**Background**

Builders of small robots and indexing tables buy a servo motor and need a compact precision gearhead to turn it into a joint. We want to offer one: a coaxial 80:1 unit, sold without motor, that bolts between the machine's frame and the moving arm. Buyers judge it on stiffness and lost motion. It is a premium product, but not one to be made regardless of cost. We expect to sell 1,200 a year.

**Goals**

- Ratio 80:1. Input speed 3,500 rpm on average, 6,500 rpm at peak.
- Output torque 96 N m at every start and stop, and 165 N m in a rare emergency stop.
- Carry the arm with no outside bearing: 1,519 N radial, 2,267 N axial and 145 N m of tilting moment together.
- Lost motion at the output under 1 arc minute.
- Sealed to IP54 with the motor fitted, and greased for life. Case temperature -10 to 90 °C.

**Constraints**

- Outline within a 100 mm square. Length from motor face to load face at most 75 mm. Mass at most 2 kg.
- Frame: a plate with an 89 mm H7 bore and four M6 threads on a 75 mm square, with the screws put in from the motor's side.
- Load: a 64 mm pilot bore and six M6 screws on a 54 mm circle.
- Motor: 400 W servo with a 60 mm frame, 50 mm pilot 3 mm high, four M5 screws on a 70 mm circle, and a plain 14 mm shaft 30 mm long. It gives 1.27 N m rated and about three times that at peak. Its drive has an adjustable torque limit.
- We are a precision gear and machining firm. We have milling, turning, gear cutting, broaching, grinding and heat treatment, and suppliers for castings, forgings, sheet metal, mouldings, coatings, bearings and seals.

# The design

### What the joint has to carry

At 70% efficiency, taken as an estimate, 96 N m at the output needs 96 / 80 / 0.7 = 1.7 N m from the motor. The motor can give twice that, so its drive must be limited to 1.7 N m when it drives the arm. In a stop the gear's losses help to brake, and the same 1.7 N m could load the cup with 1.7 × 80 / 0.7 = 194 N m. At the same efficiency backwards, braking must be held to 96 × 0.7 / 80 = 0.84 N m, by a lower limit or a gentler ramp, and an emergency stop to 165 × 0.7 / 80 = 1.4 N m.

The arm's loads combine on the output bearing. On a 65 mm roller circle the equivalent static load is 1,519 + 2 × 145,000 / 65 + 0.44 × 2,267 = 7.0 kN.

One arc minute at a 30 mm radius is only 0.009 mm. That figure decides the type of gear.

### Eighty to one without backlash

A two-stage planetary gear would have to keep all its play within that 0.009 mm. An ordinary 0.03 mm at the last mesh already gives 3.4 arc minutes. A cycloidal gear has the same trouble at its output pins.

A strain wave gear meshes at two opposite places, with several teeth in contact at each, and reaches 80:1 in one stage. A thin cup with 160 teeth runs in a fixed ring with 162. Each input turn moves the cup back two teeth, so the ratio is 160 / 2 = 80, in the opposite sense.

The cup's teeth have module 0.3 and are cut with a standard involute hob. A profile shift of 4.8 moves them out to a tip diameter of 51.1 mm. The cam lifts the rim 0.34 mm, which engages the teeth up to 0.35 mm deep on the major axis and leaves at least 0.2 mm between tips on the minor axis.

### A cup that bends at every turn

The cup is 42CrMo4, bored from quenched and tempered bar, 28 mm long with a 0.3 mm wall. Its diaphragm thins from 0.5 mm at the boss to 0.25 mm at 44 mm diameter, which keeps the shear nearly even. The highest value is 96,000 / (2π × 22² × 0.25) = 126 MPa.

Six M4 screws at 4.2 N m hold the cup to the output flange with about 5.2 kN each. Their friction carries 6 × 5,200 × 0.15 × 0.012 = 56 N m, which is not enough. Four hardened 4 mm dowels are added. Without any friction each would take 96 / (4 × 0.012) = 2,000 N. Their holes are reamed through cup and flange together, so the two stay a pair.

The fixed ring is ductile iron with broached teeth. Sixteen M3 screws on a 62 mm circle, at 3.3 kN each, hold about 16 × 3,300 × 0.15 × 0.031 = 245 N m.

### One bearing for the whole arm

Two angular contact bearings of 65 × 85 × 10 mm would leave 2 mm of wall inside the 89 mm pilot, with no room for fixing screws. A pair of 50 × 72 × 12 mm takes 24 mm of length where 12.5 mm is used here, and stretches the unit to 76 mm.

A single crossed roller bearing takes all three loads. It has 32 rollers of 5 mm, with moulded PA6 spacers between them. The tracks are ground directly into the bearing ring and the output flange, both induction-hardened 100Cr6, so no separate races take up room.

The outer ring stays in one piece. The rollers go in through an 8.5 mm radial hole, which passes their 6.6 mm diagonal. A hardened plug, pinned in place and ground with the track, closes it.

Eight M4 screws from behind hold the ring. The worst one sees 4 × 145 / (8 × 0.081) + 2,267 / 8 = 1.2 kN, against about 3.7 kN of preload at 3 N m.

### An oval that centres itself

The cam carries a bought flexible bearing, 35.56 × 49.06 × 8.13 mm. Its seat is an oval of 36.26 × 34.86 mm, each within 0.01 mm. The mean equals the bearing's bore, so the race is bent but hardly stretched.

A cam fixed rigidly to the hub would carry any offset of the input into the mesh and press one lobe deeper than the other. A bronze Oldham ring lets the cam float 0.2 mm each way instead. The ring's play costs lost motion: 0.04 mm at each of two pairs of dogs, on a 17 mm radius, is 2 × 0.04 / 17 / 80 rad, or 12 arc seconds at the output. Rings are gauged and picked to keep the play between 0.02 and 0.06 mm, so the worst is 18 arc seconds.

### Folding the input into the cam

One 6803 ball bearing locates the hub, and the motor's shaft holds it in line. If bearing and seal stood behind the cam, they would add 10.4 mm and a running gap, and pass 75 mm. The cam is therefore dished, and a nose on the motor adapter carries both inside it.

The hub's rear end is slit into four jaws. A collar with one M3 screw squeezes them onto the motor shaft and holds an estimated 13 N m. A key reaches the screw through a plugged hole in the adapter's side.

### A light case on common bores

The housing and motor adapter are 6061-T6, turned and milled, then anodised. In steel the housing alone, about 130 cm³, would weigh some 0.65 kg more and break the mass limit. At 1,200 a year we machine from billet, since a casting would still need every bore and face cut.

One 70 mm bore in the housing centres both the fixed ring and the adapter. The corners behind the 14 mm flange are notched for the frame screws' heads.

### Keeping grease in

Nitrile lip seals close the output (64 × 79 × 5 mm) and the input (20 × 26 × 4 mm). At 6,500 rpm the input lip runs at 6.8 m/s. Friction heats it above the 90 °C case, and nitrile lasts to about 100 °C, so the lip's temperature must be worked out; if it is hotter, the seal must change to fluorocarbon rubber. O-rings seal the case joints, the loading plug and the screwed centre plug, and a gasket meets the motor. No cables enter the gearhead; power and feedback go straight to the motor.

### Building and servicing it

1. Screw the cup and clamp ring to their flange, press in the dowels and tighten.
2. Put the flange in the bearing ring, feed in rollers and spacers, pin the plug and press in the seal.
3. Bolt this group to the housing, then fit the fixed ring over the cup.
4. Build the wave generator on the hub. Fit bearing, snap ring and seal in the adapter, then the hub and its collar.
5. Grease the gear, turn the wave generator slowly into the cup and screw the adapter down. Fit the plugs and gasket.

The motor comes off by loosening the collar screw and its four M5 screws. The customer's own set screws in two further M6 holes, backed out by a key through the load's plate, push the load off its pilot.

### Check against the brief

- **Ratio:** met, 80:1 with reversed sense.
- **Outline and length:** met, 90 mm square (limit 100) and 64.5 mm long (limit 75).
- **Mass:** to be weighed. The specified estimate is 1.5 kg, and the pieces may add up to about 1.7 kg; both are under 2 kg.
- **Frame, load and motor interfaces:** met. Frame: 89 mm h7 pilot, four 7 mm holes on a 75 mm square. Load: 64 mm h7 pilot, six M6 on 54 mm. Motor: 50 mm H7 bore 4 mm deep, four M5 on 70 mm, 14 mm H7 bore with 1 mm beyond the shaft.
- **96 N m:** to be tested. The ring's screws (245 N m) and the cup's shear (126 MPa, with yield at about 375) have margin, but the diaphragm also bends at every input turn, and that fatigue needs a stress calculation and a life test.
- **165 N m:** to be tested. The ring's screws hold it. The clearance of teeth entering the mesh is estimated at only 0.005 mm. The cup's wind-up must be calculated, and the fixed ring's 0.04 mm tip relief deepened if teeth would touch.
- **Arm loads:** to be tested. 7.0 kN stands against an estimated static capacity of 16.5 kN. The bearing's rolling life is still to be calculated.
- **Lost motion:** to be tested; estimated at 0.7 arc minutes.
- **Stiffness:** not shown; it must be worked out and measured, in torsion and in tilt.
- **Speed, IP54, grease life and case temperature:** to be tested.
- **Cost:** not costed; needed for 1,200 a year before release.

The trade-offs are plain. Cup, fixed ring and wave generator are graded into sets, Oldham rings are picked by gauge, and cup and flange are replaced as a pair. The teeth are not surface-hardened. The gear also relies on the customer setting the drive's torque limit, and the lower ones for braking. That stays open: efficiency must be measured to fix these limits, and the buyer must be asked whether the drive can hold them separately.

design.py (build123d, millimetres) builds the pieces and their assembly, and ends with product, the parts list, where each made piece names the folder of its shop programs. Its other words: bodies: what moves as one, the first standing still; joins: how the copies of a body hold; joints: a tree, each at 0 in the pose drawn; flexible: thin and springy; couples: gears, screws, belts and cables; order: each copy with the way it comes from, and how far; show: about six seconds of the product at work; stands: false if it is held, hung or bolted down; mounted: what a wall, door or bench holds; bends: pressed aside as the other moves; part_of: the larger machine; yearly: how many are made in a year; spec: the ratings, loads, sizes and flows of such a product; tools: tool points with their payload; tolerances: datums, sizes and fits that matter, by piece. Part 1 of 2:

FILE: design.py
"""Strain wave servo gearhead with a square flange: size 20, 80:1, for a customer's 60 mm frame servo motor.

Pieces are built about the gear's axis Z, with z = 0 on the mounting face and the output toward +Z.
"""
import math

from build123d import *


# General
EDGE, LEAD_IN = 0.3, 0.5  # chamfers
ROOT_R = 0.5  # inside corners
RUN_OUT, GEAR_RUN_OUT = 0.025, 0.015  # of seats in general, and of those that centre the cup in the circular spline
PILOT_PLAY = 0.01  # comes off each spigot, which is so drawn in the middle of its band
TAP_DRILL = {3: 2.5, 4: 3.3, 5: 4.2, 6: 5.0}
CLEARANCE = {3: 3.4, 4: 4.5}  # ISO 273 medium
HEAD_BORE = {3: 6, 4: 8}  # for ISO 4762 heads
DRILL_POINT = 140
DOWEL_D, DOWEL_L, DOWEL_DEPTH = 3, 8, 5
PIN_FIT = 0.02  # stock reamers, this far under a pin to press it and over it to let it slide
DOWEL_PRESS, DOWEL_SLIP = DOWEL_D - PIN_FIT, DOWEL_D + PIN_FIT
SEAL_PRESS = 0.25  # oversize of a shaft seal's rubber case, DIN 3760
CORD, GLAND_W, GLAND_DEPTH = 1.5, 2, 1.15  # O-rings and their grooves
CASE_ORING, PLUG_ORING = 67, 15.5

# Housing
SQUARE, CORNER_CUT, FLANGE_T = 90, 5, 14
MOUNT_SPAN, MOUNT_D = 75, 7  # for four M6 frame bolts
NOTCH_AT, NOTCH_EDGE = 28, 1.5  # room for their heads
NOTCH_R = MOUNT_SPAN / 2 - NOTCH_AT
SEAM_Z, REAR_Z = -31, -43
HOUSING_BLANK_D, ADAPTER_BLANK_D = 122, 107  # as turned, before the square is milled
SPIGOT_H, CUP_ROOM_D = 2, 54

# Bearing ring
RING_D, RING_H = 89, 17.5  # h7 pilot for the machine frame
WAIST_Z, WAIST_R, WAIST_DEPTH = 9, 4, 0.6
OUT_SEAL_D = 79
OUT_SEAL_W = 5  # a slim seal of the kind sold for strain wave gears
RING_BORE = 66
RING_PCD, RING_SCREWS, RING_SCREW_L, RING_SCREW_Z = 81, 8, 30, -23  # M4 from behind
RING_THREAD, RING_DRILL = 8.2, 9.5

# Crossed roller bearing
TRACK_D, TRACK_Z = 65, 7
ROLLERS, ROLLER_D, ROLLER_L = 32, 5, 4.9
TRACK_HALF = ROLLER_D / math.sqrt(2)  # half the diagonal of the square track
RELIEF_W, RELIEF_DEPTH = 1, 0.2  # wheel relief at the bottom of each vee
ROLLER_SKEW = math.atan(math.sin(math.pi / ROLLERS))  # of the shortest line between the axes of two neighbours
ROLLER_GAP = TRACK_D * math.sin(ROLLER_SKEW) - ROLLER_D  # 1.34
SPACER_D, SPACER_HOLE, SPACER_DRAFT = 4.6, 1.5, 2
SPACER_T = round(ROLLER_GAP - 0.04, 2)  # leaves 1.3 round the track for swelling; a spacer would need 3.5 to turn over
LOADING_D, LOADING_MOUTH, LOADING_END = 8.5, 10.5, 43.8
LOADING_ORING, LOADING_CORD, LOADING_GLAND_AT, LOADING_GLAND_D, LOADING_GLAND_W = 6.5, 1, 38.5, 6.9, 1.3
PLUG_PIN_D, PLUG_PIN_L, PLUG_PIN_AT, PLUG_PIN_Z, PLUG_PIN_DEPTH = 2.5, 12, 41.6, 1, 13.8

# Output flange
OUTPUT_D, OUTPUT_Z, OUTPUT_EDGE = 64, 21.5, 0.8  # h7 pilot for the load
OUTPUT_PCD, OUTPUT_HOLES, OUTPUT_MOUTH = 54, 6, 6.6  # M6
OUTPUT_THREAD, OUTPUT_DRILL = 9, 10.7
JACK_BORE, JACK_DEPTH = 7, 1  # stepped mouths of the two jacking holes
RECESS_D, RECESS_Z = 31, 21
WELL_D = 23
WELL_Z, OUTPUT_BACK_Z, CENTRING_D, CENTRING_Z = 11.5, 2.5, 16, 5

# Centre plug
PLUG_D, SOCKET_AF, SOCKET_DEPTH, SOCKET_MOUTH = 22, 17.1, 7.5, 19.2  # for a 17 mm ISO 2936 key
SOCKET_PILOT = 17  # drilled before the hexagon is broached
# Five turns of fine thread, all that the flange has room for under the socket; they bear the key's 35 N m
PLUG_THREAD, PLUG_PITCH, PLUG_NECK_D, PLUG_NECK_L, PLUG_TIP_Z = 15, 1, 13.5, 1.6, CENTRING_Z

# Strain wave gear
MODULE, CUP_TEETH, SPLINE_TEETH = 0.3, 160, 162
PRESSURE_ANGLE, SHIFT = 20, 4.8
RATIO = CUP_TEETH / (CUP_TEETH - SPLINE_TEETH)  # -80
WAVE = 0.34  # over the balls, the cam bends the rim out by this on its major axis and in on its minor axis
CUP_RIM_Z, FLEX_Z, TOOTH_BAND, BAND_RUN_OUT, BOSS_D = -25.5, -21.25, 12.7, 2, 32
# The cup opens as a cone, 0.096 more at its rim than at TAPER_Z. Its teeth sink by a little over that, and so lie level in mesh
TAPER_Z, TAPER = -19.5, 0.11  # lead relief
MESH_LIFT = WAVE * TAPER_Z / FLEX_Z
MESH_DEPTH, FLANK_RUN_OUT = 0.35, 0.02  # on the major axis; the spline's round roots begin so far past the cup's tips
TIP_RELIEF, TIP_RELIEF_H = 0.04, 0.08  # off each flank of the spline's tips, so that wound-up teeth enter clear
CUP_PITCH_D, CUP_TIP_D = MODULE * CUP_TEETH, 51.1
CUP_ROOT_D = CUP_PITCH_D + 2 * MODULE * (SHIFT - 1.25)
SPLINE_TIP_D, SPLINE_FORM_D = CUP_TIP_D + 2 * (MESH_LIFT - MESH_DEPTH), CUP_TIP_D + 2 * (MESH_LIFT + FLANK_RUN_OUT)
CUP_BORE, CUP_WALL, CUP_KNEE_R, RIM_EDGE = 49.06, 0.3, 1, 0.1
DIAPHRAGM_ROOT, DIAPHRAGM, DIAPHRAGM_D = 0.5, 0.25, 44  # it thins from the boss out to this diameter, for an even stress
CUP_PCD, CUP_SCREWS, CUP_THREAD, CUP_DRILL = 24, 6, 6.2, 7.4  # M4
CUP_DOWEL_D, CUP_DOWEL_ANGLES, CUP_DOWEL_DEPTH = 4, (30, 150, 210, 330), 6.5  # they carry the output torque
CLAMP_T, CLAMP_BORE, CLAMP_SPIGOT_H, CLAMP_EDGE_R = 2.5, 13.5, 4.7, 1
SPLINE_D, SPLINE_Z, SPLINE_BLANK_BORE = 70, -15.5, 50.9
SPLINE_THREAD, SPLINE_DRILL = 7, 8.5
SPLINE_PCD, SPLINE_SCREWS, SPLINE_SCREW_Z = 62, 16, -19.5

# Wave generator
FLEX_BORE, FLEX_W, RACE_T = 35.56, 8.13, 1.5  # size 20 flexible bearing
BALLS, BALL_D, CAGE_T, CAGE_W, POCKET_D = 23, 4.5, 1.8, 7, 4.6
CAM_BACK_Z, CAM_SHOULDER_Z, FLEX_BACK_Z = -27.9, FLEX_Z + FLEX_W / 2, FLEX_Z - FLEX_W / 2
CAM_SEAT_D, CAM_SEAT_BAND = FLEX_BORE, 0.01  # mean diameter and its limits: the sprung race grips, and the balls keep their play
CAM_LIFT = WAVE + 0.01  # takes up the play of the balls and of the race in the cup
STUB_D, STUB_GROOVE_D, STUB_GROOVE_W = 34, 33, 0.74  # for a VSM-34 ring, with three groove depths of edge
CIRCLIP_T, CIRCLIP_W = 0.64, 2.18
BALL_PCD = (FLEX_BORE + CUP_BORE) / 2
CAM_SHOULDER_D, CAM_LEAD_IN = 38, 1.3
KEEPER_D, KEEPER_GAP = 44, 0.5  # this flange keeps the cage in and stiffens the oval
DISH_BORE, WEB_T = 30.5, 3.5

# Oldham coupling, on which the cam floats and centres itself in the mesh
FLOAT, END_FLOAT = 0.2, 0.1  # each way across the axis; along it
OLDHAM_D, OLDHAM_BORE, OLDHAM_T = 34, 27, 2
SLOT_W, SLOT_DEPTH, SLOT_PCD, DOG_H, DOG_PLAY = 4, 2, 26.5, 1.8, 0.04  # the play is 12 arc seconds at the output
FLANK_BAND = 0.025  # of each milled side of the slots and dogs
HUB_FRONT_Z = -8
HUB_FLANGE_Z = HUB_FRONT_Z - SLOT_DEPTH
CAM_FRONT_Z = HUB_FLANGE_Z - OLDHAM_T
WEB_Z = CAM_FRONT_Z - WEB_T
WASHER_D, WASHER_T = 28, 1  # DIN 988
CLIP_T, CLIP_W, CLIP_SINK, CLIP_GROOVE_W = 0.46, 1.4, 0.28, 0.56  # VSM-17 and VSM-20 rings and their grooves
HUB_CLIP_Z = WEB_Z - WASHER_T - END_FLOAT - CLIP_GROOVE_W

# Input hub. One bearing locates it and the motor's shaft holds it in line, so that the motor's own bearings aren't strained
BEARING_BORE, BEARING_D, BEARING_W, INNER_RING_D, BEARING_Z = 17, 26, 5, 19.9, -28  # 6803
SHOULDER_Z = BEARING_Z + BEARING_W
JOURNAL_D = BEARING_BORE + 0.005  # the middle of k5
SNAP_T, SNAP_W, SNAP_GAP, SNAP_GROOVE_D, SNAP_GROOVE_W = 1, 1.75, 4, 26.8, 1.1  # SB 26, with no lugs to rub the collar
IN_SEAL_BORE, IN_SEAL_D, IN_SEAL_W, IN_SEAL_Z = 20, 26, 4, -22
RAMP_D, RAMP_L, RAMP_R = 18.5, 2, 1  # 20 degree lead-in for the seal's lip, rounded into the land
CAM_BORE = IN_SEAL_BORE + 2 * FLOAT
HUB_BACK_Z, SLEEVE_D, SLIT_W, SLIT_DEPTH = REAR_Z + 4, BEARING_BORE, 1.5, 8.8  # 1 clear of a motor pilot 3 high
COLLAR_D, COLLAR_W, COLLAR_SCREW_X, COLLAR_SEAT_Y, COLLAR_SCREW_L = 32, 8, 12, 6, 12
COLLAR_GRIP, COLLAR_RELIEF_D, COLLAR_NOSE_D = 3.5, 17.5, 19.6
COLLAR_RECESS_D, COLLAR_RECESS_Z = 20.5, HUB_BACK_Z + 2.1  # for the circlip that keeps the slack collar on
COLLAR_Z, COLLAR_CLIP_Z = HUB_BACK_Z + COLLAR_W / 2, COLLAR_RECESS_Z - END_FLOAT - CLIP_GROOVE_W

# Motor adapter
MOTOR_PILOT, MOTOR_PCD, MOTOR_SHAFT_D, MOTOR_SHAFT_L = 50, 70, 14, 30  # face of a 60 mm frame servo of 400 W, four M5
MOTOR_THREAD, MOTOR_DRILL = 8.5, 10
HUB_FLOOR_Z = REAR_Z + MOTOR_SHAFT_L + 1
ADAPTER_FRONT_Z, ADAPTER_GLAND_Z = -26.5, -29
CAM_ROOM_D, CAM_ROOM_Z, COLLAR_ROOM_D, COLLAR_ROOM_Z = 40, -28.7, 37, -30.5
NOSE_D, NOSE_Z, SHOULDER_BORE = 29.5, -17.5, 24
ADAPTER_PCD, ADAPTER_SCREW_Z, ADAPTER_THREAD, ADAPTER_DRILL = 79, -35, 7.5, 9  # M4
ACCESS_THREAD, ACCESS_DRILL, ACCESS_PLUG_L = 7, 35, 5  # M5
GASKET_BORE, GASKET_D, GASKET_T, GASKET_SINK, GASKET_ROOM = 53, 59, 1, 0.8, 0.5
SHORT_SCREW_L = 10

AXIS_HEIGHT = SQUARE / 2
STANDING = (Align.CENTER, Align.CENTER, Align.MIN)
HANGING = (Align.CENTER, Align.CENTER, Align.MAX)


def polar(d, angle):
    return (d / 2 * math.cos(math.radians(angle)), d / 2 * math.sin(math.radians(angle)))


def bolt_circle(d, count, first=0):
    return [polar(d, first + 360 * k / count) for k in range(count)]


# Hole patterns
MOUNT_SPOTS = bolt_circle(MOUNT_SPAN * math.sqrt(2), 4, 45)
OUTPUT_SPOTS = bolt_circle(OUTPUT_PCD, OUTPUT_HOLES)
JACK_SPOTS = bolt_circle(OUTPUT_PCD, 2, 90)
RING_SPOTS = bolt_circle(RING_PCD, RING_SCREWS, 180 / RING_SCREWS)
CUP_SPOTS = bolt_circle(CUP_PCD, CUP_SCREWS)
CUP_DOWEL_SPOTS = [polar(CUP_PCD, angle) for angle in CUP_DOWEL_ANGLES]
SPLINE_SPOTS = bolt_circle(SPLINE_PCD, SPLINE_SCREWS, 180 / SPLINE_SCREWS)
MOTOR_SPOTS = bolt_circle(MOTOR_PCD, 4, 45)
ADAPTER_SPOTS = bolt_circle(ADAPTER_PCD, 4)
RING_DOWEL, SPLINE_DOWEL, ADAPTER_DOWEL = polar(RING_PCD, 180), polar(SPLINE_PCD, 90), polar(ADAPTER_PCD, 215)
BALL_SPOTS = [(x * (1 + 2 * WAVE / BALL_PCD), y * (1 - 2 * WAVE / BALL_PCD)) for x, y in bolt_circle(BALL_PCD, BALLS)]
COLLAR_SEAT = Location((COLLAR_SCREW_X, COLLAR_SEAT_Y, COLLAR_Z), (-90, 0, 0))
ACCESS_MOUTH = Location((COLLAR_SCREW_X, SQUARE / 2, COLLAR_Z), (-90, 0, 0))


def half_section(*corners):
    """Half of a turned section in XZ. A corner is (diameter, z), or (diameter, z, chamfer or fillet, its size)."""
    with BuildSketch(Plane.XZ) as section:
        with BuildLine():
            Polyline([(d / 2, z) for d, z, *_ in corners], close=True)
        make_face()
        for d, z, ease, size in sorted((c for c in corners if len(c) == 4), key=lambda c: c[3]):
            ease(section.vertices().sort_by_distance((d / 2, z, 0))[0], size)
    return section.sketch


def ring_section(bore, d, z0, z1, edge=EDGE):
    """A plain ring with its four edges broken."""
    return half_section(*[(*corner, chamfer, edge) for corner in ((bore, z0), (d, z0), (d, z1), (bore, z1))])


def point_length(d):
    return d / 2 / math.tan(math.radians(DRILL_POINT / 2))


def blind_hole(d, depth, thread=0):
    """The room of a drilled hole below z = 0; with a thread's length, of a hole tapped Md."""
    core = TAP_DRILL[d] if thread else d
    tapped = [(d, -thread), (core, -thread)] if thread else []
    with BuildPart() as hole:
        revolve(half_section((0, 0), (d, 0), *tapped, (core, -depth), (0, -depth - point_length(core))), Axis.Z)
    return hole.part


def from_front(spots, z):
    return [Location((x, y, z)) for x, y in spots]


def from_behind(spots, z):
    return [Location((x, y, z), (180, 0, 0)) for x, y in spots]


def rim(part, z):
    """The outer edges of the largest flat face at that height."""
    faces = part.faces().filter_by(Plane.XY).filter_by_position(Axis.Z, z - EDGE, z + EDGE)
    return faces.sort_by(SortBy.AREA)[-1].outer_wire().edges()


def track(land_d, stock=0):
    """Corners of the 90 degree roller track in the land of that diameter, from back to front, with grinding stock."""
    way = math.copysign(1, land_d - TRACK_D)
    half = TRACK_HALF - stock * math.sqrt(2)
    mouth = half - abs(land_d - TRACK_D) / 2
    throat, floor = TRACK_D + way * (2 * half - RELIEF_W), TRACK_D + way * 2 * (TRACK_HALF + RELIEF_DEPTH)
    flank = [(land_d, mouth), (throat, RELIEF_W / 2), (floor, RELIEF_W / 2)]
    return [(d, TRACK_Z - h) for d, h in flank] + [(d, TRACK_Z + h) for d, h in flank[::-1]]


def along_loading_hole(*corners):
    """A turned shape on the loading hole's axis. A corner is (diameter, distance from the gear's axis)."""
    with BuildPart() as turned:
        revolve(half_section(*corners), Axis.Z)
    return Pos(0, 0, TRACK_Z) * Rot(0, 90, 0) * turned.part


def flange_outline():
    with BuildSketch() as outline:
        Rectangle(SQUARE, SQUARE)
        chamfer(outline.vertices(), CORNER_CUT)
    return outline.sketch


def body_outline():
    """The square behind the flange, notched at each corner."""
    with BuildSketch() as outline:
        Rectangle(SQUARE, SQUARE)
        with GridLocations(2 * NOTCH_AT + SQUARE, 2 * NOTCH_AT + SQUARE, 2, 2):
            RectangleRounded(SQUARE, SQUARE, NOTCH_R, mode=Mode.SUBTRACT)
        chamfer([v for v in outline.vertices() if math.isclose(max(abs(v.X), abs(v.Y)), SQUARE / 2)], NOTCH_EDGE)
    return outline.sketch


def oval_ring(bore, d, z, lift=WAVE):
    """A ring of those mean diameters as the cam bends it, with its major axis along X."""
    with BuildSketch(Plane.XY.offset(z)) as ring:
        Ellipse(d / 2 + lift, d / 2 - lift)
        Ellipse(bore / 2 + lift, bore / 2 - lift, mode=Mode.SUBTRACT)
    return ring.sketch


def cup_tooth_width(d):
    """Thickness of a flexspline tooth at diameter d."""
    pitch_angle = math.radians(PRESSURE_ANGLE)
    half_tooth = (math.pi / 2 + 2 * SHIFT * math.tan(pitch_angle)) / CUP_TEETH
    angle = math.acos(CUP_PITCH_D * math.cos(pitch_angle) / d)
    return d * (half_tooth + math.tan(pitch_angle) - pitch_angle - math.tan(angle) + angle)


def cup_gap():
    """The gap between two flexspline teeth, on +X, drawn on past their turned tips."""
    foot, top = (polar(d, 180 / CUP_TEETH - math.degrees(cup_tooth_width(d) / d)) for d in (CUP_ROOT_D + MODULE, CUP_TIP_D + MODULE / 3))
    with BuildSketch(Plane.XY.offset(TAPER_Z)) as gap:
        with BuildLine():
            flanks = Polyline(foot, top, (top[0], -top[1]), (foot[0], -foot[1]))
            ThreePointArc(flanks @ 1, (CUP_ROOT_D / 2, 0), flanks @ 0)
        make_face()
    return gap.sketch


def spline_bore():
    """Each gap of the circular spline fits a cup tooth on the crest of the wave, with relieved tips and a full round root.
    The flanks are chords of the cup's involutes, which they follow within 0.002."""
    flank = [(d, math.degrees((cup_tooth_width(d - 2 * MESH_LIFT) + 2 * relief) / d))
             for d, relief in ((SPLINE_TIP_D, TIP_RELIEF), (SPLINE_TIP_D + 2 * TIP_RELIEF_H, 0), (SPLINE_FORM_D, 0))]
    pitch = 360 / SPLINE_TEETH
    tooth = [(d, half - pitch / 2) for d, half in flank[::-1]] + [(d, pitch / 2 - half) for d, half in flank]
    with BuildLine() as one:
        crest = Polyline([polar(d, angle) for d, angle in tooth])
        TangentArc(crest @ 1, polar(SPLINE_FORM_D, tooth[0][1] + pitch), tangent=crest % 1)
    with BuildSketch(Plane.XY.offset(CUP_RIM_Z)) as bore:
        make_face([edge.rotate(Axis.Z, k * pitch) for k in range(SPLINE_TEETH) for edge in one.edges()])
    return bore.sketch


def coupling_slots(z, angle):
    """Two opposite slots for the Oldham ring's dogs, open outward."""
    with BuildSketch(Plane.XY.offset(z)) as slots:
        with PolarLocations(KEEPER_D / 2, 2, angle):
            SlotCenterToCenter(KEEPER_D - SLOT_PCD, SLOT_W)
    return slots.sketch


def clip_groove(d, z):
    """Corners of a light circlip's groove in a shaft, from back to front."""
    return [(d, z), (d - 2 * CLIP_SINK, z), (d - 2 * CLIP_SINK, z + CLIP_GROOVE_W), (d, z + CLIP_GROOVE_W)]


# Fixed pieces

def housing_section():
    spigot = RING_BORE - PILOT_PLAY
    return half_section(
        (CUP_ROOM_D, SPIGOT_H, chamfer, LEAD_IN), (spigot, SPIGOT_H, chamfer, EDGE), (spigot, 0),
        (HOUSING_BLANK_D, 0), (HOUSING_BLANK_D, SEAM_Z),
        (SPLINE_D, SEAM_Z, chamfer, LEAD_IN), (SPLINE_D, SPLINE_Z), (CUP_ROOM_D, SPLINE_Z, chamfer, EDGE))


def make_housing():
    with BuildPart() as housing:
        extrude(flange_outline(), FLANGE_T, both=True)
        extrude(body_outline(), SEAM_Z)
        revolve(housing_section(), Axis.Z, mode=Mode.INTERSECT)
        chamfer(rim(housing.part, 0) + rim(housing.part, SEAM_Z), EDGE)
        with Locations(MOUNT_SPOTS):
            CounterSinkHole(MOUNT_D / 2, MOUNT_D / 2 + EDGE, counter_sink_angle=90)
        with BuildSketch():  # O-ring groove under the bearing ring
            Circle(CASE_ORING / 2 + GLAND_W)
            Circle(CASE_ORING / 2, mode=Mode.SUBTRACT)
        extrude(amount=-GLAND_DEPTH, mode=Mode.SUBTRACT)
        with Locations(from_behind(RING_SPOTS, SEAM_Z)):
            CounterBoreHole(CLEARANCE[4] / 2, HEAD_BORE[4] / 2, RING_SCREW_Z - SEAM_Z)
        with Locations(from_behind(SPLINE_SPOTS, SPLINE_Z)):
            add(blind_hole(3, SPLINE_DRILL, SPLINE_THREAD), mode=Mode.SUBTRACT)
        with Locations(from_behind(ADAPTER_SPOTS, SEAM_Z)):
            add(blind_hole(4, ADAPTER_DRILL, ADAPTER_THREAD), mode=Mode.SUBTRACT)
        with Locations(from_front([RING_DOWEL], 0) + from_behind([SPLINE_DOWEL], SPLINE_Z) + from_behind([ADAPTER_DOWEL], SEAM_Z)):
            add(blind_hole(DOWEL_PRESS, DOWEL_DEPTH), mode=Mode.SUBTRACT)
    return housing.part


def bearing_ring_section(stock=0):
    outside, bore, seal_z = RING_D + 2 * stock, RING_BORE - 2 * stock, RING_H - OUT_SEAL_W
    plain = half_section(
        (outside, -stock, chamfer, EDGE + 2 * stock), (bore, -stock, chamfer, EDGE + 2 * stock), *track(bore, stock),
        (bore, seal_z, chamfer, EDGE + stock), (OUT_SEAL_D, seal_z, fillet, ROOT_R), (OUT_SEAL_D, RING_H, chamfer, EDGE),
        (outside, RING_H, chamfer, LEAD_IN + stock))
    with BuildSketch(Plane.XZ) as waist:
        with Locations((RING_D / 2 - WAIST_DEPTH + WAIST_R, WAIST_Z)):
            Circle(WAIST_R)
    return plain - waist.sketch


def make_bearing_ring():
    """The round housing, which is the crossed roller bearing's outer ring."""
    with BuildPart() as ring:
        revolve(bearing_ring_section(), Axis.Z)
        add(along_loading_hole((0, 0), (LOADING_D, 0), (LOADING_D, (RING_D + LOADING_D - LOADING_MOUTH) / 2),
                               (LOADING_MOUTH + 2, RING_D / 2 + 1), (0, RING_D / 2 + 1)), mode=Mode.SUBTRACT)
        with Locations(from_behind(RING_SPOTS, 0)):
            add(blind_hole(4, RING_DRILL, RING_THREAD), mode=Mode.SUBTRACT)
        with Locations(from_behind([RING_DOWEL], 0)):
            add(blind_hole(DOWEL_SLIP, DOWEL_DEPTH), mode=Mode.SUBTRACT)
        with Locations(from_behind([(PLUG_PIN_AT, 0)], 0)):
            add(blind_hole(PLUG_PIN_D - PIN_FIT, PLUG_PIN_DEPTH), mode=Mode.SUBTRACT)
    return ring.part


def make_loading_plug():
    """Closes the loading hole; it is hardened, pinned into its ring and ground with the track, which it completes."""
    vee, d = track(RING_BORE - LEAD_IN), LOADING_D - PILOT_PLAY
    x0, x1 = LOADING_GLAND_AT - LOADING_GLAND_W / 2, LOADING_GLAND_AT + LOADING_GLAND_W / 2
    gland = [(d, x0), (LOADING_GLAND_D, x0), (LOADING_GLAND_D, x1), (d, x1)]
    with BuildPart() as plug:
        add(along_loading_hole((0, RING_BORE / 2), (d, RING_BORE / 2), *gland, (d, LOADING_END, chamfer, EDGE), (0, LOADING_END)))
        revolve(half_section(*vee), Axis.Z, mode=Mode.SUBTRACT)
        with Locations((PLUG_PIN_AT, 0, TRACK_Z)):
            Hole((PLUG_PIN_D + PIN_FIT) / 2)
    return plug.part


def make_circular_spline():
    """The fixed ring gear, with two teeth more than the cup."""
    with BuildPart() as spline:
        revolve(ring_section(SPLINE_BLANK_BORE, SPLINE_D - PILOT_PLAY, CUP_RIM_Z, SPLINE_Z, LEAD_IN), Axis.Z)
        with Locations(from_behind(SPLINE_SPOTS, CUP_RIM_Z)):
            CounterBoreHole(CLEARANCE[3] / 2, HEAD_BORE[3] / 2, SPLINE_SCREW_Z - CUP_RIM_Z)
        with Locations(SPLINE_DOWEL):
            Hole(DOWEL_SLIP / 2)
        extrude(spline_bore(), SPLINE_Z - CUP_RIM_Z, mode=Mode.SUBTRACT)
    return spline.part


def motor_adapter_section(grooves=True):
    spigot, snap_z = SPLINE_D - PILOT_PLAY, BEARING_Z - SNAP_GROOVE_W
    root, z0, z1 = SPLINE_D - 2 * GLAND_DEPTH, ADAPTER_GLAND_Z - GLAND_W / 2, ADAPTER_GLAND_Z + GLAND_W / 2
    gland = [(spigot, z0), (root, z0), (root, z1), (spigot, z1)]
    snap = [(BEARING_D, BEARING_Z), (SNAP_GROOVE_D, BEARING_Z), (SNAP_GROOVE_D, snap_z), (BEARING_D, snap_z)]
    return half_section(
        (MOTOR_PILOT, REAR_Z, chamfer, EDGE), (ADAPTER_BLANK_D, REAR_Z), (ADAPTER_BLANK_D, SEAM_Z), (spigot, SEAM_Z),
        *gland * grooves, (spigot, ADAPTER_FRONT_Z, chamfer, LEAD_IN), (NOSE_D, ADAPTER_FRONT_Z),
        (NOSE_D, NOSE_Z, chamfer, EDGE), (IN_SEAL_D, NOSE_Z, chamfer, LEAD_IN), (IN_SEAL_D, IN_SEAL_Z),
        (SHOULDER_BORE, IN_SEAL_Z), (SHOULDER_BORE, SHOULDER_Z), (BEARING_D, SHOULDER_Z), *snap * grooves,
        (BEARING_D, COLLAR_ROOM_Z, chamfer, EDGE), (COLLAR_ROOM_D, COLLAR_ROOM_Z, fillet, ROOT_R),
        (COLLAR_ROOM_D, HUB_BACK_Z, chamfer, EDGE), (MOTOR_PILOT, HUB_BACK_Z))


def make_motor_adapter():
    with BuildPart() as adapter:
        extrude(body_outline(), REAR_Z)
        revolve(motor_adapter_section(), Axis.Z, mode=Mode.INTERSECT)
        chamfer(rim(adapter.part, REAR_Z) + rim(adapter.part, SEAM_Z), EDGE)
        with Locations(from_behind(ADAPTER_SPOTS, REAR_Z)):
            CounterBoreHole(CLEARANCE[4] / 2, HEAD_BORE[4] / 2, ADAPTER_SCREW_Z - REAR_Z)
        with Locations(from_behind(MOTOR_SPOTS, REAR_Z)):
            add(blind_hole(5, MOTOR_DRILL, MOTOR_THREAD), mode=Mode.SUBTRACT)
        with Locations(from_front([ADAPTER_DOWEL], SEAM_Z)):
            add(blind_hole(DOWEL_SLIP, DOWEL_DEPTH), mode=Mode.SUBTRACT)
        with Locations(ACCESS_MOUTH):  # the key's way to the clamp screw
            add(blind_hole(5, ACCESS_DRILL, ACCESS_THREAD), mode=Mode.SUBTRACT)
        with BuildSketch(Plane.XY.offset(REAR_Z)):  # gasket groove
            Circle(GASKET_D / 2 + GASKET_ROOM)
            Circle(GASKET_BORE / 2 - GASKET_ROOM, mode=Mode.SUBTRACT)
        extrude(amount=GASKET_SINK, mode=Mode.SUBTRACT)
        with BuildSketch(Plane.XY.offset(CAM_ROOM_Z)):  # room for the cam's stub
            Circle(CAM_ROOM_D / 2)
            Circle(NOSE_D / 2, mode=Mode.SUBTRACT)
        extrude(amount=ADAPTER_FRONT_Z - CAM_ROOM_Z, mode=Mode.SUBTRACT)
    return adapter.part


def make_motor_gasket():
    with BuildPart() as gasket:
        Cylinder(GASKET_D / 2, GASKET_T, align=STANDING)
        Hole(GASKET_BORE / 2)
    return gasket.part


# Output pieces

def output_flange_section(stock=0):
    outside, gland_d, gland_z = OUTPUT_D + 2 * stock, PLUG_ORING + 2 * CORD, WELL_Z - GLAND_DEPTH
    back, front = OUTPUT_BACK_Z - stock, OUTPUT_Z + stock
    return half_section(
        (CENTRING_D, back, chamfer, EDGE + stock), (outside, back, chamfer, EDGE + 2 * stock), *track(outside, stock),
        (outside, front, chamfer, OUTPUT_EDGE + 2 * stock), (RECESS_D, front), (RECESS_D, RECESS_Z), (WELL_D, RECESS_Z, chamfer, EDGE),
        (WELL_D, WELL_Z, fillet, ROOT_R), (gland_d, WELL_Z), (gland_d, gland_z), (PLUG_THREAD, gland_z), (PLUG_THREAD, CENTRING_Z),
        (CENTRING_D, CENTRING_Z))


def make_output_flange():
    """The load's flange, which is the crossed roller bearing's inner ring."""
    with BuildPart() as flange:
        revolve(output_flange_section(), Axis.Z)
        with Locations(from_front(OUTPUT_SPOTS + JACK_SPOTS, OUTPUT_Z)):
            add(blind_hole(6, OUTPUT_DRILL, OUTPUT_THREAD), mode=Mode.SUBTRACT)
        with Locations(from_front(OUTPUT_SPOTS, OUTPUT_Z)):
            Cone(0, OUTPUT_MOUTH / 2, OUTPUT_MOUTH / 2, align=HANGING, mode=Mode.SUBTRACT)
        with Locations(from_front(JACK_SPOTS, OUTPUT_Z)):
            Hole(JACK_BORE / 2, JACK_DEPTH)
        with Locations(from_behind(CUP_SPOTS, OUTPUT_BACK_Z)):
            add(blind_hole(4, CUP_DRILL, CUP_THREAD), mode=Mode.SUBTRACT)
        with Locations(from_behind(CUP_DOWEL_SPOTS, OUTPUT_BACK_Z)):
            add(blind_hole(CUP_DOWEL_D - PIN_FIT, CUP_DOWEL_DEPTH), mode=Mode.SUBTRACT)
    return flange.part


def centre_plug_section(neck=True):
    relief = [(PLUG_THREAD, WELL_Z - PLUG_NECK_L), (PLUG_NECK_D, WELL_Z - PLUG_NECK_L), (PLUG_NECK_D, WELL_Z)]
    floor, sink = RECESS_Z - SOCKET_DEPTH, (SOCKET_MOUTH - SOCKET_PILOT) / 2
    return half_section(
        (0, PLUG_TIP_Z), (PLUG_THREAD, PLUG_TIP_Z, chamfer, 0.7 * PLUG_PITCH), *(relief if neck else [(PLUG_THREAD, WELL_Z)]),
        (PLUG_D, WELL_Z, chamfer, EDGE), (PLUG_D, RECESS_Z, chamfer, EDGE), (SOCKET_MOUTH, RECESS_Z),
        (SOCKET_PILOT, RECESS_Z - sink), (SOCKET_PILOT, floor), (0, floor))


def make_centre_plug():
    with BuildPart() as plug:
        revolve(centre_plug_section(), Axis.Z)
        with BuildSketch(Plane.XY.offset(RECESS_Z)):
            RegularPolygon(SOCKET_AF / 2, 6, major_radius=False)
        extrude(amount=-SOCKET_DEPTH, mode=Mode.SUBTRACT)
    return plug.part


def flexspline_section():
    wall_d, band_z = CUP_BORE + 2 * CUP_WALL, CUP_RIM_Z + TOOTH_BAND
    return half_section(
        (CENTRING_D, OUTPUT_BACK_Z, chamfer, EDGE), (BOSS_D, OUTPUT_BACK_Z, chamfer, EDGE), (BOSS_D, DIAPHRAGM_ROOT, fillet, CUP_KNEE_R),
        (DIAPHRAGM_D, DIAPHRAGM), (wall_d, DIAPHRAGM, fillet, CUP_KNEE_R + DIAPHRAGM), (wall_d, band_z + BAND_RUN_OUT),
        (CUP_TIP_D, band_z), (CUP_TIP_D, TAPER_Z), (CUP_TIP_D - 2 * TAPER, CUP_RIM_Z), (CUP_BORE, CUP_RIM_Z, chamfer, RIM_EDGE),
        (CUP_BORE, 0, fillet, CUP_KNEE_R), (CENTRING_D, 0, chamfer, EDGE))


def make_flexspline():
    """The cup, round as it is cut. Like a spring it is drawn into what bends it: the wave generator stands WAVE into its rim,
    and so holds its teeth MESH_DEPTH deep in the circular spline at both ends of the major axis."""
    sinking = Vector(-TAPER, 0, CUP_RIM_Z - TAPER_Z)
    with BuildPart() as gap:
        extrude(cup_gap(), CUP_RIM_Z + TOOTH_BAND + BAND_RUN_OUT - TAPER_Z, dir=(0, 0, 1))
        extrude(cup_gap(), sinking.length + LEAD_IN, dir=sinking.normalized())
    with BuildPart() as cup:
        revolve(flexspline_section(), Axis.Z)
        with Locations(CUP_SPOTS):
            Hole(CLEARANCE[4] / 2)
        with Locations(CUP_DOWEL_SPOTS):
            Hole((CUP_DOWEL_D - PIN_FIT) / 2)
        with PolarLocations(0, CUP_TEETH):
            add(gap.part, mode=Mode.SUBTRACT)
    return cup.part


def clamp_ring_section():
    spigot = CENTRING_D - PILOT_PLAY
    return half_section(
        (CLAMP_BORE, -CLAMP_T, chamfer, EDGE), (BOSS_D, -CLAMP_T, chamfer, EDGE), (BOSS_D, 0, fillet, CLAMP_EDGE_R), (spigot, 0),
        (spigot, CLAMP_SPIGOT_H, chamfer, EDGE), (CLAMP_BORE, CLAMP_SPIGOT_H, chamfer, EDGE))


def make_clamp_ring():
    """Centres the cup on the flange; its round edge spares the diaphragm. Reamer and dowels pass through it."""
    with BuildPart() as ring:
        revolve(clamp_ring_section(), Axis.Z)
        with Locations(CUP_SPOTS + CUP_DOWEL_SPOTS):
            Hole(CLEARANCE[4] / 2)
    return ring.part


def make_roller_spacer():
    """A button with a grease hole, which lies flat on two crossed rollers."""
    with BuildPart() as spacer:
        with BuildSketch(Plane.XY.offset(-SPACER_T / 2)):
            Circle(SPACER_D / 2)
        extrude(amount=SPACER_T, taper=SPACER_DRAFT)
        Hole(SPACER_HOLE / 2)
    return spacer.part


# Input pieces

def cam_section(groove=True):
    """The cam as turned, its seat still round."""
    seat, keeper_z, groove_z = CAM_SHOULDER_D - 2 * LEAD_IN, CAM_SHOULDER_Z + KEEPER_GAP, FLEX_BACK_Z - STUB_GROOVE_W
    stub = [(STUB_D, groove_z), (STUB_GROOVE_D, groove_z), (STUB_GROOVE_D, FLEX_BACK_Z)] if groove else [(STUB_D, FLEX_BACK_Z)]
    return half_section(
        (DISH_BORE, CAM_BACK_Z, chamfer, EDGE), (STUB_D, CAM_BACK_Z, chamfer, EDGE), *stub,
        (seat, FLEX_BACK_Z, chamfer, CAM_LEAD_IN), (seat, CAM_SHOULDER_Z),
        (CAM_SHOULDER_D, CAM_SHOULDER_Z), (CAM_SHOULDER_D, keeper_z), (KEEPER_D, keeper_z, chamfer, EDGE), (KEEPER_D, CAM_FRONT_Z, chamfer, EDGE),
        (CAM_BORE, CAM_FRONT_Z, chamfer, EDGE), (CAM_BORE, WEB_Z, chamfer, EDGE), (DISH_BORE, WEB_Z, fillet, ROOT_R))


def make_wave_generator_cam():
    with BuildPart() as cam:
        revolve(cam_section(), Axis.Z)
        extrude(oval_ring(CAM_SEAT_D, KEEPER_D, FLEX_BACK_Z, CAM_LIFT), FLEX_W, mode=Mode.SUBTRACT)
        extrude(coupling_slots(CAM_FRONT_Z, 90), -SLOT_DEPTH, mode=Mode.SUBTRACT)
    return cam.part


def make_oldham_ring():
    """Its front dogs slide in the hub's flange and its rear dogs, square to them, in the cam."""
    with BuildPart() as ring:
        Cylinder(OLDHAM_D / 2, OLDHAM_T)
        with Locations(Location((0, 0, OLDHAM_T / 2)), Location((0, 0, -OLDHAM_T / 2), (180, 0, 90))):
            Box(2 * OLDHAM_D, SLOT_W - DOG_PLAY, DOG_H, align=STANDING)
        revolve(ring_section(OLDHAM_BORE, OLDHAM_D, -OLDHAM_T / 2 - DOG_H, OLDHAM_T / 2 + DOG_H), Axis.Z, mode=Mode.INTERSECT)
    return ring.part


def input_hub_section(stock=0):
    """With grinding stock it is the turned outline, before the circlips' grooves."""
    land, journal, sleeve = IN_SEAL_BORE + 2 * stock, JOURNAL_D + 2 * stock, SLEEVE_D - PILOT_PLAY
    rear = [(journal, HUB_BACK_Z, chamfer, EDGE + stock)] if stock else [
        (sleeve, HUB_BACK_Z, chamfer, EDGE), *clip_groove(sleeve, COLLAR_CLIP_Z), (sleeve, BEARING_Z - 2 * LEAD_IN), (journal, BEARING_Z)]
    return half_section(
        (MOTOR_SHAFT_D, HUB_BACK_Z, chamfer, EDGE), *rear, (journal, SHOULDER_Z), (RAMP_D + 2 * stock, SHOULDER_Z),
        (land, SHOULDER_Z + RAMP_L, fillet, RAMP_R), *clip_groove(land, HUB_CLIP_Z) * (not stock),
        (land, HUB_FLANGE_Z, fillet, ROOT_R),
        (OLDHAM_D, HUB_FLANGE_Z, chamfer, EDGE), (OLDHAM_D, HUB_FRONT_Z, chamfer, EDGE), (0, HUB_FRONT_Z),
        (0, HUB_FLOOR_Z), (MOTOR_SHAFT_D, HUB_FLOOR_Z))


def make_input_hub():
    with BuildPart() as hub:
        revolve(input_hub_section(), Axis.Z)
        extrude(coupling_slots(HUB_FRONT_Z, 0), -SLOT_DEPTH, mode=Mode.SUBTRACT)
        with BuildSketch(Plane.XY.offset(HUB_BACK_Z)):  # slits, which leave four jaws
            Rectangle(IN_SEAL_BORE, SLIT_W)
            Rectangle(SLIT_W, IN_SEAL_BORE)
        extrude(amount=SLIT_DEPTH, mode=Mode.SUBTRACT)
    return hub.part


def clamp_collar_section():
    grip_z, front = COLLAR_RECESS_Z + COLLAR_GRIP, HUB_BACK_Z + COLLAR_W
    return half_section(
        (COLLAR_RECESS_D, HUB_BACK_Z, chamfer, EDGE), (COLLAR_D, HUB_BACK_Z, chamfer, EDGE), (COLLAR_D, front, chamfer, EDGE),
        (COLLAR_NOSE_D, front), (COLLAR_NOSE_D, BEARING_Z), (COLLAR_RELIEF_D, BEARING_Z),
        (COLLAR_RELIEF_D, grip_z + LEAD_IN), (SLEEVE_D, grip_z), (SLEEVE_D, COLLAR_RECESS_Z), (COLLAR_RECESS_D, COLLAR_RECESS_Z))


def make_clamp_collar():
    """Squeezes the tips of the hub's jaws; its bore is relieved over their roots, which must be free to bend.
    Its nose backs the bearing's inner ring."""
    with BuildPart() as collar:
        revolve(clamp_collar_section(), Axis.Z)
        with BuildSketch(Plane.XY.offset(HUB_BACK_Z)):  # slit
            Rectangle(COLLAR_D, SLIT_W, align=(Align.MIN, Align.CENTER))
        extrude(amount=BEARING_Z - HUB_BACK_Z, mode=Mode.SUBTRACT)
        with Locations(COLLAR_SEAT):
            Cylinder(HEAD_BORE[3] / 2, COLLAR_D, align=STANDING, mode=Mode.SUBTRACT)
            Hole(CLEARANCE[3] / 2, COLLAR_SEAT_Y)
            Hole(3 / 2)  # M3
    return collar.part


# Bought parts

def make_roller():
    with BuildPart() as roller:
        Cylinder(ROLLER_D / 2, ROLLER_L)
        chamfer(roller.edges().filter_by(GeomType.CIRCLE), EDGE)
    return roller.part


def flexible_race(bore):
    """A thin race of the flexible bearing, oval as the cam holds it, with its ball groove."""
    with BuildPart() as race:
        extrude(oval_ring(bore, bore + 2 * RACE_T, FLEX_BACK_Z), FLEX_W)
        chamfer(race.edges().filter_by(GeomType.ELLIPSE), EDGE)
        with BuildLine(Plane.XY.offset(FLEX_Z)) as path:
            EllipticalCenterArc((0, 0), BALL_PCD / 2 + WAVE, BALL_PCD / 2 - WAVE, start_angle=0, arc_size=360)
        with BuildSketch(Plane.XZ):
            with Locations((BALL_PCD / 2 + WAVE, FLEX_Z)):
                Circle(BALL_D / 2)
        sweep(path=path.line, mode=Mode.SUBTRACT)
    return race.part


def make_flexible_bearing_inner_race():
    return flexible_race(FLEX_BORE)


def make_flexible_bearing_outer_race():
    return flexible_race(CUP_BORE - 2 * RACE_T)


def make_flexible_bearing_ball():
    with BuildPart() as ball:
        Sphere(BALL_D / 2)
    return ball.part


def make_flexible_bearing_cage():
    with BuildPart() as cage:
        extrude(oval_ring(BALL_PCD - CAGE_T, BALL_PCD + CAGE_T, FLEX_Z), CAGE_W / 2, both=True)
        with Locations([Plane((x, y, FLEX_Z), z_dir=(x, y, 0)) for x, y in BALL_SPOTS]):
            Cylinder(POCKET_D / 2, BALL_D, mode=Mode.SUBTRACT)
    return cage.part


def make_input_bearing_inner_ring():
    with BuildPart() as ring:
        revolve(ring_section(BEARING_BORE, INNER_RING_D, 0, BEARING_W), Axis.Z)
    return ring.part


def make_input_bearing_outer_ring():
    with BuildPart() as ring:  # with its balls and shields
        revolve(ring_section(INNER_RING_D + 0.1, BEARING_D, 0, BEARING_W), Axis.Z)
    return ring.part


def lip_seal(shaft, seat, width):
    """A radial shaft seal: its closed face on z = 0, its open side and lip below."""
    d, case, heel, lip = seat + SEAL_PRESS, width / 5, shaft + width / 4, shaft - 0.1
    with BuildPart() as seal:
        revolve(half_section(
            (heel, 0, chamfer, EDGE), (d, 0, chamfer, EDGE), (d, -width, chamfer, LEAD_IN), (d - 2 * case, -width), (d - 2 * case, -case),
            (heel + 2 * case, -case), (heel + 2 * case, -0.9 * width), (heel, -0.9 * width), (lip, -0.75 * width),
            (lip, -0.65 * width), (heel, -0.4 * width)), Axis.Z)
    return seal.part


def make_output_seal():
    return lip_seal(OUTPUT_D, OUT_SEAL_D, OUT_SEAL_W)


def make_input_seal():
    return lip_seal(IN_SEAL_BORE, IN_SEAL_D, IN_SEAL_W)


def make_o_ring(bore, cord=CORD):
    with BuildPart() as ring:  # unsqueezed, so drawn into its groove
        Torus((bore + cord) / 2, cord / 2)
    return ring.part


def make_rub_washer():
    with BuildPart() as washer:
        Cylinder(WASHER_D / 2, WASHER_T, align=HANGING)
        Hole(IN_SEAL_BORE / 2 + 0.05)  # D12
    return washer.part


def open_ring(bore, width, thickness):
    """A ring of flat wire, as it lies in its groove."""
    with BuildPart() as ring:
        with BuildSketch():
            Circle(bore / 2 + width)
            Circle(bore / 2, mode=Mode.SUBTRACT)
            Rectangle(bore, SNAP_GAP, align=(Align.MIN, Align.CENTER), mode=Mode.SUBTRACT)
        extrude(amount=thickness)
    return ring.part


def make_retaining_ring():
    return open_ring(SNAP_GROOVE_D - 2 * SNAP_W, SNAP_W, SNAP_T)


def make_cam_circlip():
    return open_ring(STUB_GROOVE_D, CIRCLIP_W, CIRCLIP_T)


def make_hub_circlip():
    return open_ring(IN_SEAL_BORE - 2 * CLIP_SINK, CLIP_W, CLIP_T)


def make_collar_circlip():
    return open_ring(SLEEVE_D - 2 * CLIP_SINK, CLIP_W, CLIP_T)


def make_dowel(d, length):
    with BuildPart() as pin:
        Cylinder(d / 2, length, align=STANDING)
        chamfer(pin.edges().filter_by(GeomType.CIRCLE), d / 10)
    return pin.part


def make_cap_screw(d, length):
    head, key = {3: (5.5, 2.5), 4: (7, 3)}[d]  # ISO 4762
    with BuildPart() as screw:
        revolve(half_section((0, d), (head, d, chamfer, d / 10), (head, 0), (d, 0), (d, -length, chamfer, 0.12 * d), (0, -length)), Axis.Z)
        with BuildSketch(Plane.XY.offset(d)):
            RegularPolygon(key / 2, 6, major_radius=False)
        extrude(amount=-0.55 * d, mode=Mode.SUBTRACT)
    return screw.part


def make_access_plug():
    d, key = 5, 2.5  # ISO 4026
    with BuildPart() as screw:
        revolve(half_section((0, 0), (d, 0), (d, -ACCESS_PLUG_L, chamfer, LEAD_IN), (0, -ACCESS_PLUG_L)), Axis.Z)
        with BuildSketch():
            RegularPolygon(key / 2, 6, major_radius=False)
        extrude(amount=-0.4 * ACCESS_PLUG_L, mode=Mode.SUBTRACT)
    return screw.part


# Places
GEAR = Location((0, 0, AXIS_HEIGHT), (90, 0, 0))  # the gear's axis lies level, the output toward -y
ROLLER_ANGLES = [360 * k / ROLLERS for k in range(ROLLERS)]
SPACER_ANGLES = [angle + 180 / ROLLERS for angle in ROLLER_ANGLES]


def in_track(k, angle):
    """A place in the roller track; every other one is crossed."""
    return GEAR * Rot(0, 0, angle) * Pos(TRACK_D / 2, 0, TRACK_Z) * Rot(0, 45 if k % 2 else -45, 0)


def between_rollers(k, angle):
    """A spacer's place, square to the axes of both its rollers."""
    skew = math.degrees(ROLLER_SKEW) * (1 if k % 2 else -1)
    return GEAR * Rot(0, 0, angle) * Pos(TRACK_D / 2, 0, TRACK_Z) * Rot(skew - 90, 0, 0)

if __name__ == "__main__":
    roller, spacer, ball = make_roller(), make_roller_spacer(), make_flexible_bearing_ball()
    dowel, cup_dowel, case_o_ring = make_dowel(DOWEL_D, DOWEL_L), make_dowel(CUP_DOWEL_D, DOWEL_L), make_o_ring(CASE_ORING)
    m3, m4, m4_long = make_cap_screw(3, SHORT_SCREW_L), make_cap_screw(4, SHORT_SCREW_L), make_cap_screw(4, RING_SCREW_L)
    assembly = Compound(children=[
        GEAR * make_housing(),  # Housing-1
        GEAR * make_bearing_ring(),  # Bearing ring-1
        GEAR * make_loading_plug(),  # Loading plug-1
        GEAR * Location((LOADING_GLAND_AT, 0, TRACK_Z), (0, 90, 0)) * make_o_ring(LOADING_ORING, LOADING_CORD),  # Loading O-ring-1
        GEAR * Pos(PLUG_PIN_AT, 0, PLUG_PIN_Z) * make_dowel(PLUG_PIN_D, PLUG_PIN_L),  # Plug pin-1
        *[in_track(k, angle) * roller for k, angle in enumerate(ROLLER_ANGLES)],  # Roller
        *[between_rollers(k, angle) * spacer for k, angle in enumerate(SPACER_ANGLES)],  # Roller spacer
        GEAR * Pos(0, 0, RING_H) * make_output_seal(),  # Output seal-1
        *[GEAR * place * m4_long for place in from_behind(RING_SPOTS, RING_SCREW_Z)],  # Ring screw
        GEAR * make_circular_spline(),  # Circular spline-1
        *[GEAR * place * m3 for place in from_behind(SPLINE_SPOTS, SPLINE_SCREW_Z)],  # Spline screw
        GEAR * Pos(*RING_DOWEL, -DOWEL_L / 2) * dowel,  # Housing dowel-1
        GEAR * Pos(*SPLINE_DOWEL, SPLINE_Z - DOWEL_L / 2) * dowel,  # Housing dowel-2
        GEAR * Pos(*ADAPTER_DOWEL, SEAM_Z - DOWEL_L / 2) * dowel,  # Housing dowel-3
        GEAR * Pos(0, 0, -GLAND_DEPTH / 2) * case_o_ring,  # Case O-ring-1
        GEAR * Pos(0, 0, ADAPTER_GLAND_Z) * case_o_ring,  # Case O-ring-2
        GEAR * make_motor_adapter(),  # Motor adapter-1
        *[GEAR * place * m4 for place in from_behind(ADAPTER_SPOTS, ADAPTER_SCREW_Z)],  # Adapter screw
        GEAR * ACCESS_MOUTH * Pos(0, 0, -EDGE) * make_access_plug(),  # Access plug-1
        GEAR * Pos(0, 0, REAR_Z + GASKET_SINK - GASKET_T) * make_motor_gasket(),  # Motor gasket-1
        GEAR * Location((0, 0, IN_SEAL_Z), (180, 0, 0)) * make_input_seal(),  # Input seal-1
        GEAR * Pos(0, 0, BEARING_Z) * make_input_bearing_outer_ring(),  # Input bearing outer ring-1
        GEAR * Pos(0, 0, BEARING_Z) * make_input_bearing_inner_ring(),  # Input bearing inner ring-1
        GEAR * Pos(0, 0, BEARING_Z - SNAP_GROOVE_W) * make_retaining_ring(),  # Retaining ring-1
        GEAR * make_output_flange(),  # Output flange-1
        GEAR * make_centre_plug(),  # Centre plug-1
        GEAR * Pos(0, 0, WELL_Z - GLAND_DEPTH / 2) * make_o_ring(PLUG_ORING),  # Plug O-ring-1
        GEAR * make_flexspline(),  # Flexspline-1
        GEAR * make_clamp_ring(),  # Clamp ring-1
        *[GEAR * place * cup_dowel for place in from_front(CUP_DOWEL_SPOTS, 0)],  # Cup dowel
        *[GEAR * place * m4 for place in from_behind(CUP_SPOTS, -CLAMP_T)],  # Cup screw
        GEAR * make_input_hub(),  # Input hub-1
        GEAR * make_clamp_collar(),  # Clamp collar-1
        GEAR * COLLAR_SEAT * make_cap_screw(3, COLLAR_SCREW_L),  # Collar screw-1
        GEAR * Pos(0, 0, COLLAR_CLIP_Z) * make_collar_circlip(),  # Collar circlip-1
        GEAR * Pos(0, 0, HUB_FLANGE_Z - OLDHAM_T / 2) * make_oldham_ring(),  # Oldham ring-1
        GEAR * make_wave_generator_cam(),  # Wave generator cam-1
        GEAR * Pos(0, 0, WEB_Z) * make_rub_washer(),  # Rub washer-1
        GEAR * Pos(0, 0, HUB_CLIP_Z) * make_hub_circlip(),  # Hub circlip-1
        GEAR * make_flexible_bearing_inner_race(),  # Flexible bearing inner race-1
        GEAR * make_flexible_bearing_outer_race(),  # Flexible bearing outer race-1
        GEAR * make_flexible_bearing_cage(),  # Flexible bearing cage-1
        *[GEAR * place * ball for place in from_front(BALL_SPOTS, FLEX_Z)],  # Flexible bearing ball
        GEAR * Pos(0, 0, FLEX_BACK_Z - STUB_GROOVE_W) * make_cam_circlip(),  # Cam circlip-1
    ])


def copies(name, count):
    return [f"{name}-{k + 1}" for k in range(count)]


def put(way, *names, travel=60):
    return {"put": list(names), "from": way, "travel": travel}


def loaded(name, angle):
    """In through the loading hole, then along the track to its place."""
    return {**put(RIGHT, name, travel=25), **({"turn": {"at": CENTRE, "axis": FRONT, "angle": -angle}} if angle else {})}


def made(folder, material, finish, **more):
    return {"folder": folder, "material": material, "finish": finish, **more}


def screw(size):
    return {"bought": f"ISO4762 {size} class 12.9 with thread lock", "finish": "blackened steel"}


def circlip(d, grams):
    return {"bought": f"light circlip for shafts VSM-{d}", "material": "spring steel", "finish": "blackened steel", "grams": grams, "flexible": True}


def sized(d, z, size, angle=135, **more):
    return {"at": [*polar(d, angle), z], "size": size, **more}


def fit(d, z, size, position=RUN_OUT, **more):
    return sized(d, z, size, position=position, **more)


def flanks(width, z, angle):
    """The four sides of a pair of slots or dogs of the Oldham coupling."""
    dx, dy = polar(width, angle + 90)
    return [{"at": [x + side * dx, y + side * dy, z], "place": FLANK_BAND / 2}
            for x, y in bolt_circle((OLDHAM_D + OLDHAM_BORE) / 2, 2, angle) for side in (-1, 1)]


def pin_hole(spot, z, size="H7"):
    return {"at": [*spot, z], "size": size, "position": RUN_OUT}


def thrust_faces(d, *levels, parts=1):
    """Faces that set the cam's end float."""
    return [{"at": [*spot, z], "place": END_FLOAT / 5} for z in levels for spot in bolt_circle(d, parts, 135)]


def plug_thread(male, z0, z1):
    return [{"male": male, "d": PLUG_THREAD, "pitch": PLUG_PITCH, "from": [0, 0, z0], "to": [0, 0, z1]}]


FRONT, BACK, RIGHT, UP = [0, -1, 0], [0, 1, 0], [1, 0, 0], [0, 0, 1]
CENTRE, OUTPUT_FACE = [0, 0, AXIS_HEIGHT], [0, -OUTPUT_Z, AXIS_HEIGHT]
PEAK_TORQUE, TILT_MOMENT, RADIAL_LOAD, AXIAL_LOAD = 96, 145, 1519, 2267  # N m and N
FLEX_BEARING = f"flexible ball bearing {FLEX_BORE} x {CUP_BORE} x {FLEX_W}"
FLEX_BEARING_PARTS = ["Flexible bearing inner race-1", "Flexible bearing outer race-1", "Flexible bearing cage-1", *copies("Flexible bearing ball", BALLS)]

product = {
    "name": "Strain wave reducer, 90 mm square flange, size 20, 80:1",
    "yearly": 1200,
    "pieces": {
        "Housing": made("housing", "aluminium 6061-T6", "aluminium"),
        "Bearing ring": made("bearing_ring", "bearing steel 100Cr6", "blackened steel"),
        "Loading plug": made("loading_plug", "bearing steel 100Cr6", "blackened steel"),
        "Roller spacer": made("roller_spacer", "PA6", "white plastic"),
        "Circular spline": made("circular_spline", "ductile iron", "blackened steel"),
        "Motor adapter": made("motor_adapter", "aluminium 6061-T6", "aluminium"),
        "Motor gasket": made("motor_gasket", "rubber NBR", "black rubber"),
        "Output flange": made("output_flange", "bearing steel 100Cr6", "blackened steel", threads=plug_thread(False, WELL_Z - GLAND_DEPTH, CENTRING_Z)),
        "Centre plug": made("centre_plug", "alloy steel 42CrMo4", "nickel steel", threads=plug_thread(True, WELL_Z - PLUG_NECK_L, PLUG_TIP_Z)),
        "Flexspline": made("flexspline", "alloy steel 42CrMo4", "steel", flexible=True),
        "Clamp ring": made("clamp_ring", "steel C45", "blackened steel"),
        "Wave generator cam": made("wave_generator_cam", "alloy steel 42CrMo4", "steel"),
        "Oldham ring": made("oldham_ring", "phosphor bronze", "bronze"),
        "Input hub": made("input_hub", "alloy steel 42CrMo4", "blackened steel"),
        "Clamp collar": made("clamp_collar", "alloy steel 42CrMo4", "blackened steel"),
        "Roller": {"bought": f"cylindrical bearing roller {ROLLER_D} x {ROLLER_L}", "material": "bearing steel 100Cr6", "finish": "steel", "grams": 0.74},
        "Flexible bearing inner race": {"bought": FLEX_BEARING, "material": "bearing steel 100Cr6", "finish": "steel", "grams": 10},
        "Flexible bearing outer race": {"bought": FLEX_BEARING, "material": "bearing steel 100Cr6", "finish": "steel", "grams": 13},
        "Flexible bearing ball": {"bought": FLEX_BEARING, "material": "bearing steel 100Cr6", "finish": "chrome", "grams": 0.37},
        "Flexible bearing cage": {"bought": FLEX_BEARING, "material": "PA6", "finish": "#b8862f plastic", "grams": 1},
        "Input bearing inner ring": {"bought": "BEARING 6803"},  # shielded and greased for life
        "Input bearing outer ring": {"bought": "BEARING 6803"},
        "Rub washer": {"bought": f"DIN 988 shim ring {IN_SEAL_BORE} x {WASHER_D} x {WASHER_T}", "material": "spring steel", "finish": "steel", "grams": 2.3},
        "Retaining ring": {"bought": f"snap ring for bores SB {BEARING_D}", "material": "spring steel", "finish": "blackened steel", "grams": 0.8, "flexible": True},
        "Cam circlip": circlip(STUB_D, 1.2),
        "Hub circlip": circlip(IN_SEAL_BORE, 0.3),
        "Collar circlip": circlip(SLEEVE_D, 0.3),
        "Output seal": {"bought": f"radial shaft seal {OUTPUT_D} x {OUT_SEAL_D} x {OUT_SEAL_W} NBR", "material": "rubber NBR", "finish": "black rubber", "grams": 12},
        "Input seal": {"bought": f"radial shaft seal {IN_SEAL_BORE} x {IN_SEAL_D} x {IN_SEAL_W} NBR", "material": "rubber NBR", "finish": "black rubber", "grams": 2},
        "Case O-ring": {"bought": f"ORING {CASE_ORING}x{CORD}", "material": "rubber NBR"},
        "Plug O-ring": {"bought": f"ORING {PLUG_ORING}x{CORD}", "material": "rubber NBR"},
        "Loading O-ring": {"bought": f"ORING {LOADING_ORING}x{LOADING_CORD}", "material": "rubber NBR"},
        "Ring screw": screw(f"M4x{RING_SCREW_L}"),
        "Cup screw": screw(f"M4x{SHORT_SCREW_L}"),
        "Adapter screw": screw(f"M4x{SHORT_SCREW_L}"),
        "Spline screw": screw(f"M3x{SHORT_SCREW_L}"),
        "Collar screw": screw(f"M3x{COLLAR_SCREW_L}"),
        "Access plug": {"bought": f"ISO4026 M5x{ACCESS_PLUG_L} with sealing thread lock patch", "finish": "blackened steel"},
        "Housing dowel": {"bought": f"ISO2338 {DOWEL_D}x{DOWEL_L}"},
        "Cup dowel": {"bought": f"ISO 8734 hardened dowel pin {CUP_DOWEL_D} x {DOWEL_L}", "material": "bearing steel 100Cr6", "finish": "steel", "grams": 0.8},
        "Plug pin": {"bought": f"ISO2338 {PLUG_PIN_D}x{PLUG_PIN_L}"},
    },
    "bodies": {
        "frame": ["Housing-1"],
        "output": ["Output flange-1", "Centre plug-1", "Plug O-ring-1", "Flexspline-1", "Clamp ring-1",
                   *copies("Cup dowel", len(CUP_DOWEL_SPOTS)), *copies("Cup screw", CUP_SCREWS)],
        "input": ["Input hub-1", "Clamp collar-1", "Collar screw-1", "Collar circlip-1", "Oldham ring-1", "Wave generator cam-1",
                  "Rub washer-1", "Hub circlip-1", "Cam circlip-1", "Input bearing inner ring-1", *FLEX_BEARING_PARTS],
    },
    "joins": [
        ["Output seal-1", "Bearing ring-1", "press"],
        ["Input seal-1", "Motor adapter-1", "press"],
        ["Plug pin-1", "Bearing ring-1", "press"],
        *[[dowel, "Housing-1", "press"] for dowel in copies("Housing dowel", 3)],
        *[[dowel, piece, "press"] for dowel in copies("Cup dowel", len(CUP_DOWEL_SPOTS)) for piece in ("Output flange-1", "Flexspline-1")],
        ["Flexible bearing inner race-1", "Wave generator cam-1", "press"],
        ["Input bearing inner ring-1", "Input hub-1", "press"],
        ["Clamp collar-1", "Input hub-1", "clamp"],  # only nipped until the motor's shaft is in; then 2 N m on the screw holds 13 N m
        ["Motor gasket-1", "Motor adapter-1", "glue"],  # self-adhesive sheet
    ],
    "joints": [
        {"name": "output", "type": "hinge", "on": "frame", "moves": "output", "at": [0, -TRACK_Z, AXIS_HEIGHT], "axis": FRONT},
        {"name": "input", "type": "hinge", "on": "frame", "moves": "input", "at": [0, -BEARING_Z - BEARING_W / 2, AXIS_HEIGHT], "axis": FRONT},
    ],
    # The race has no teeth: it bends the cup, whose teeth roll in the fixed circular spline
    "couples": [{"follows": "output", "drive": "input", "ratio": 1 / RATIO, "between": ["Flexspline-1", "Flexible bearing outer race-1"]}],
    "bends": [["Flexspline-1", "Flexible bearing outer race-1"]],  # the fitted cup is always oval, but is drawn round
    "part_of": "robot joint",  # sold without a motor: drive, brake, encoder and their cables are the customer's
    "tools": [{"on": "Output flange-1", "at": OUTPUT_FACE, "payload_kg": round(RADIAL_LOAD / 9.81)}],  # the bearing's radial rating as a mass
    "order": [
        {"put": ["Housing-1"]},
        put(FRONT, "Housing dowel-1", "Case O-ring-1"),
        put(BACK, "Housing dowel-2", "Housing dowel-3"),
        {"group": "loading plug", "steps": [{"put": ["Loading plug-1"]}, put(RIGHT, "Loading O-ring-1")]},
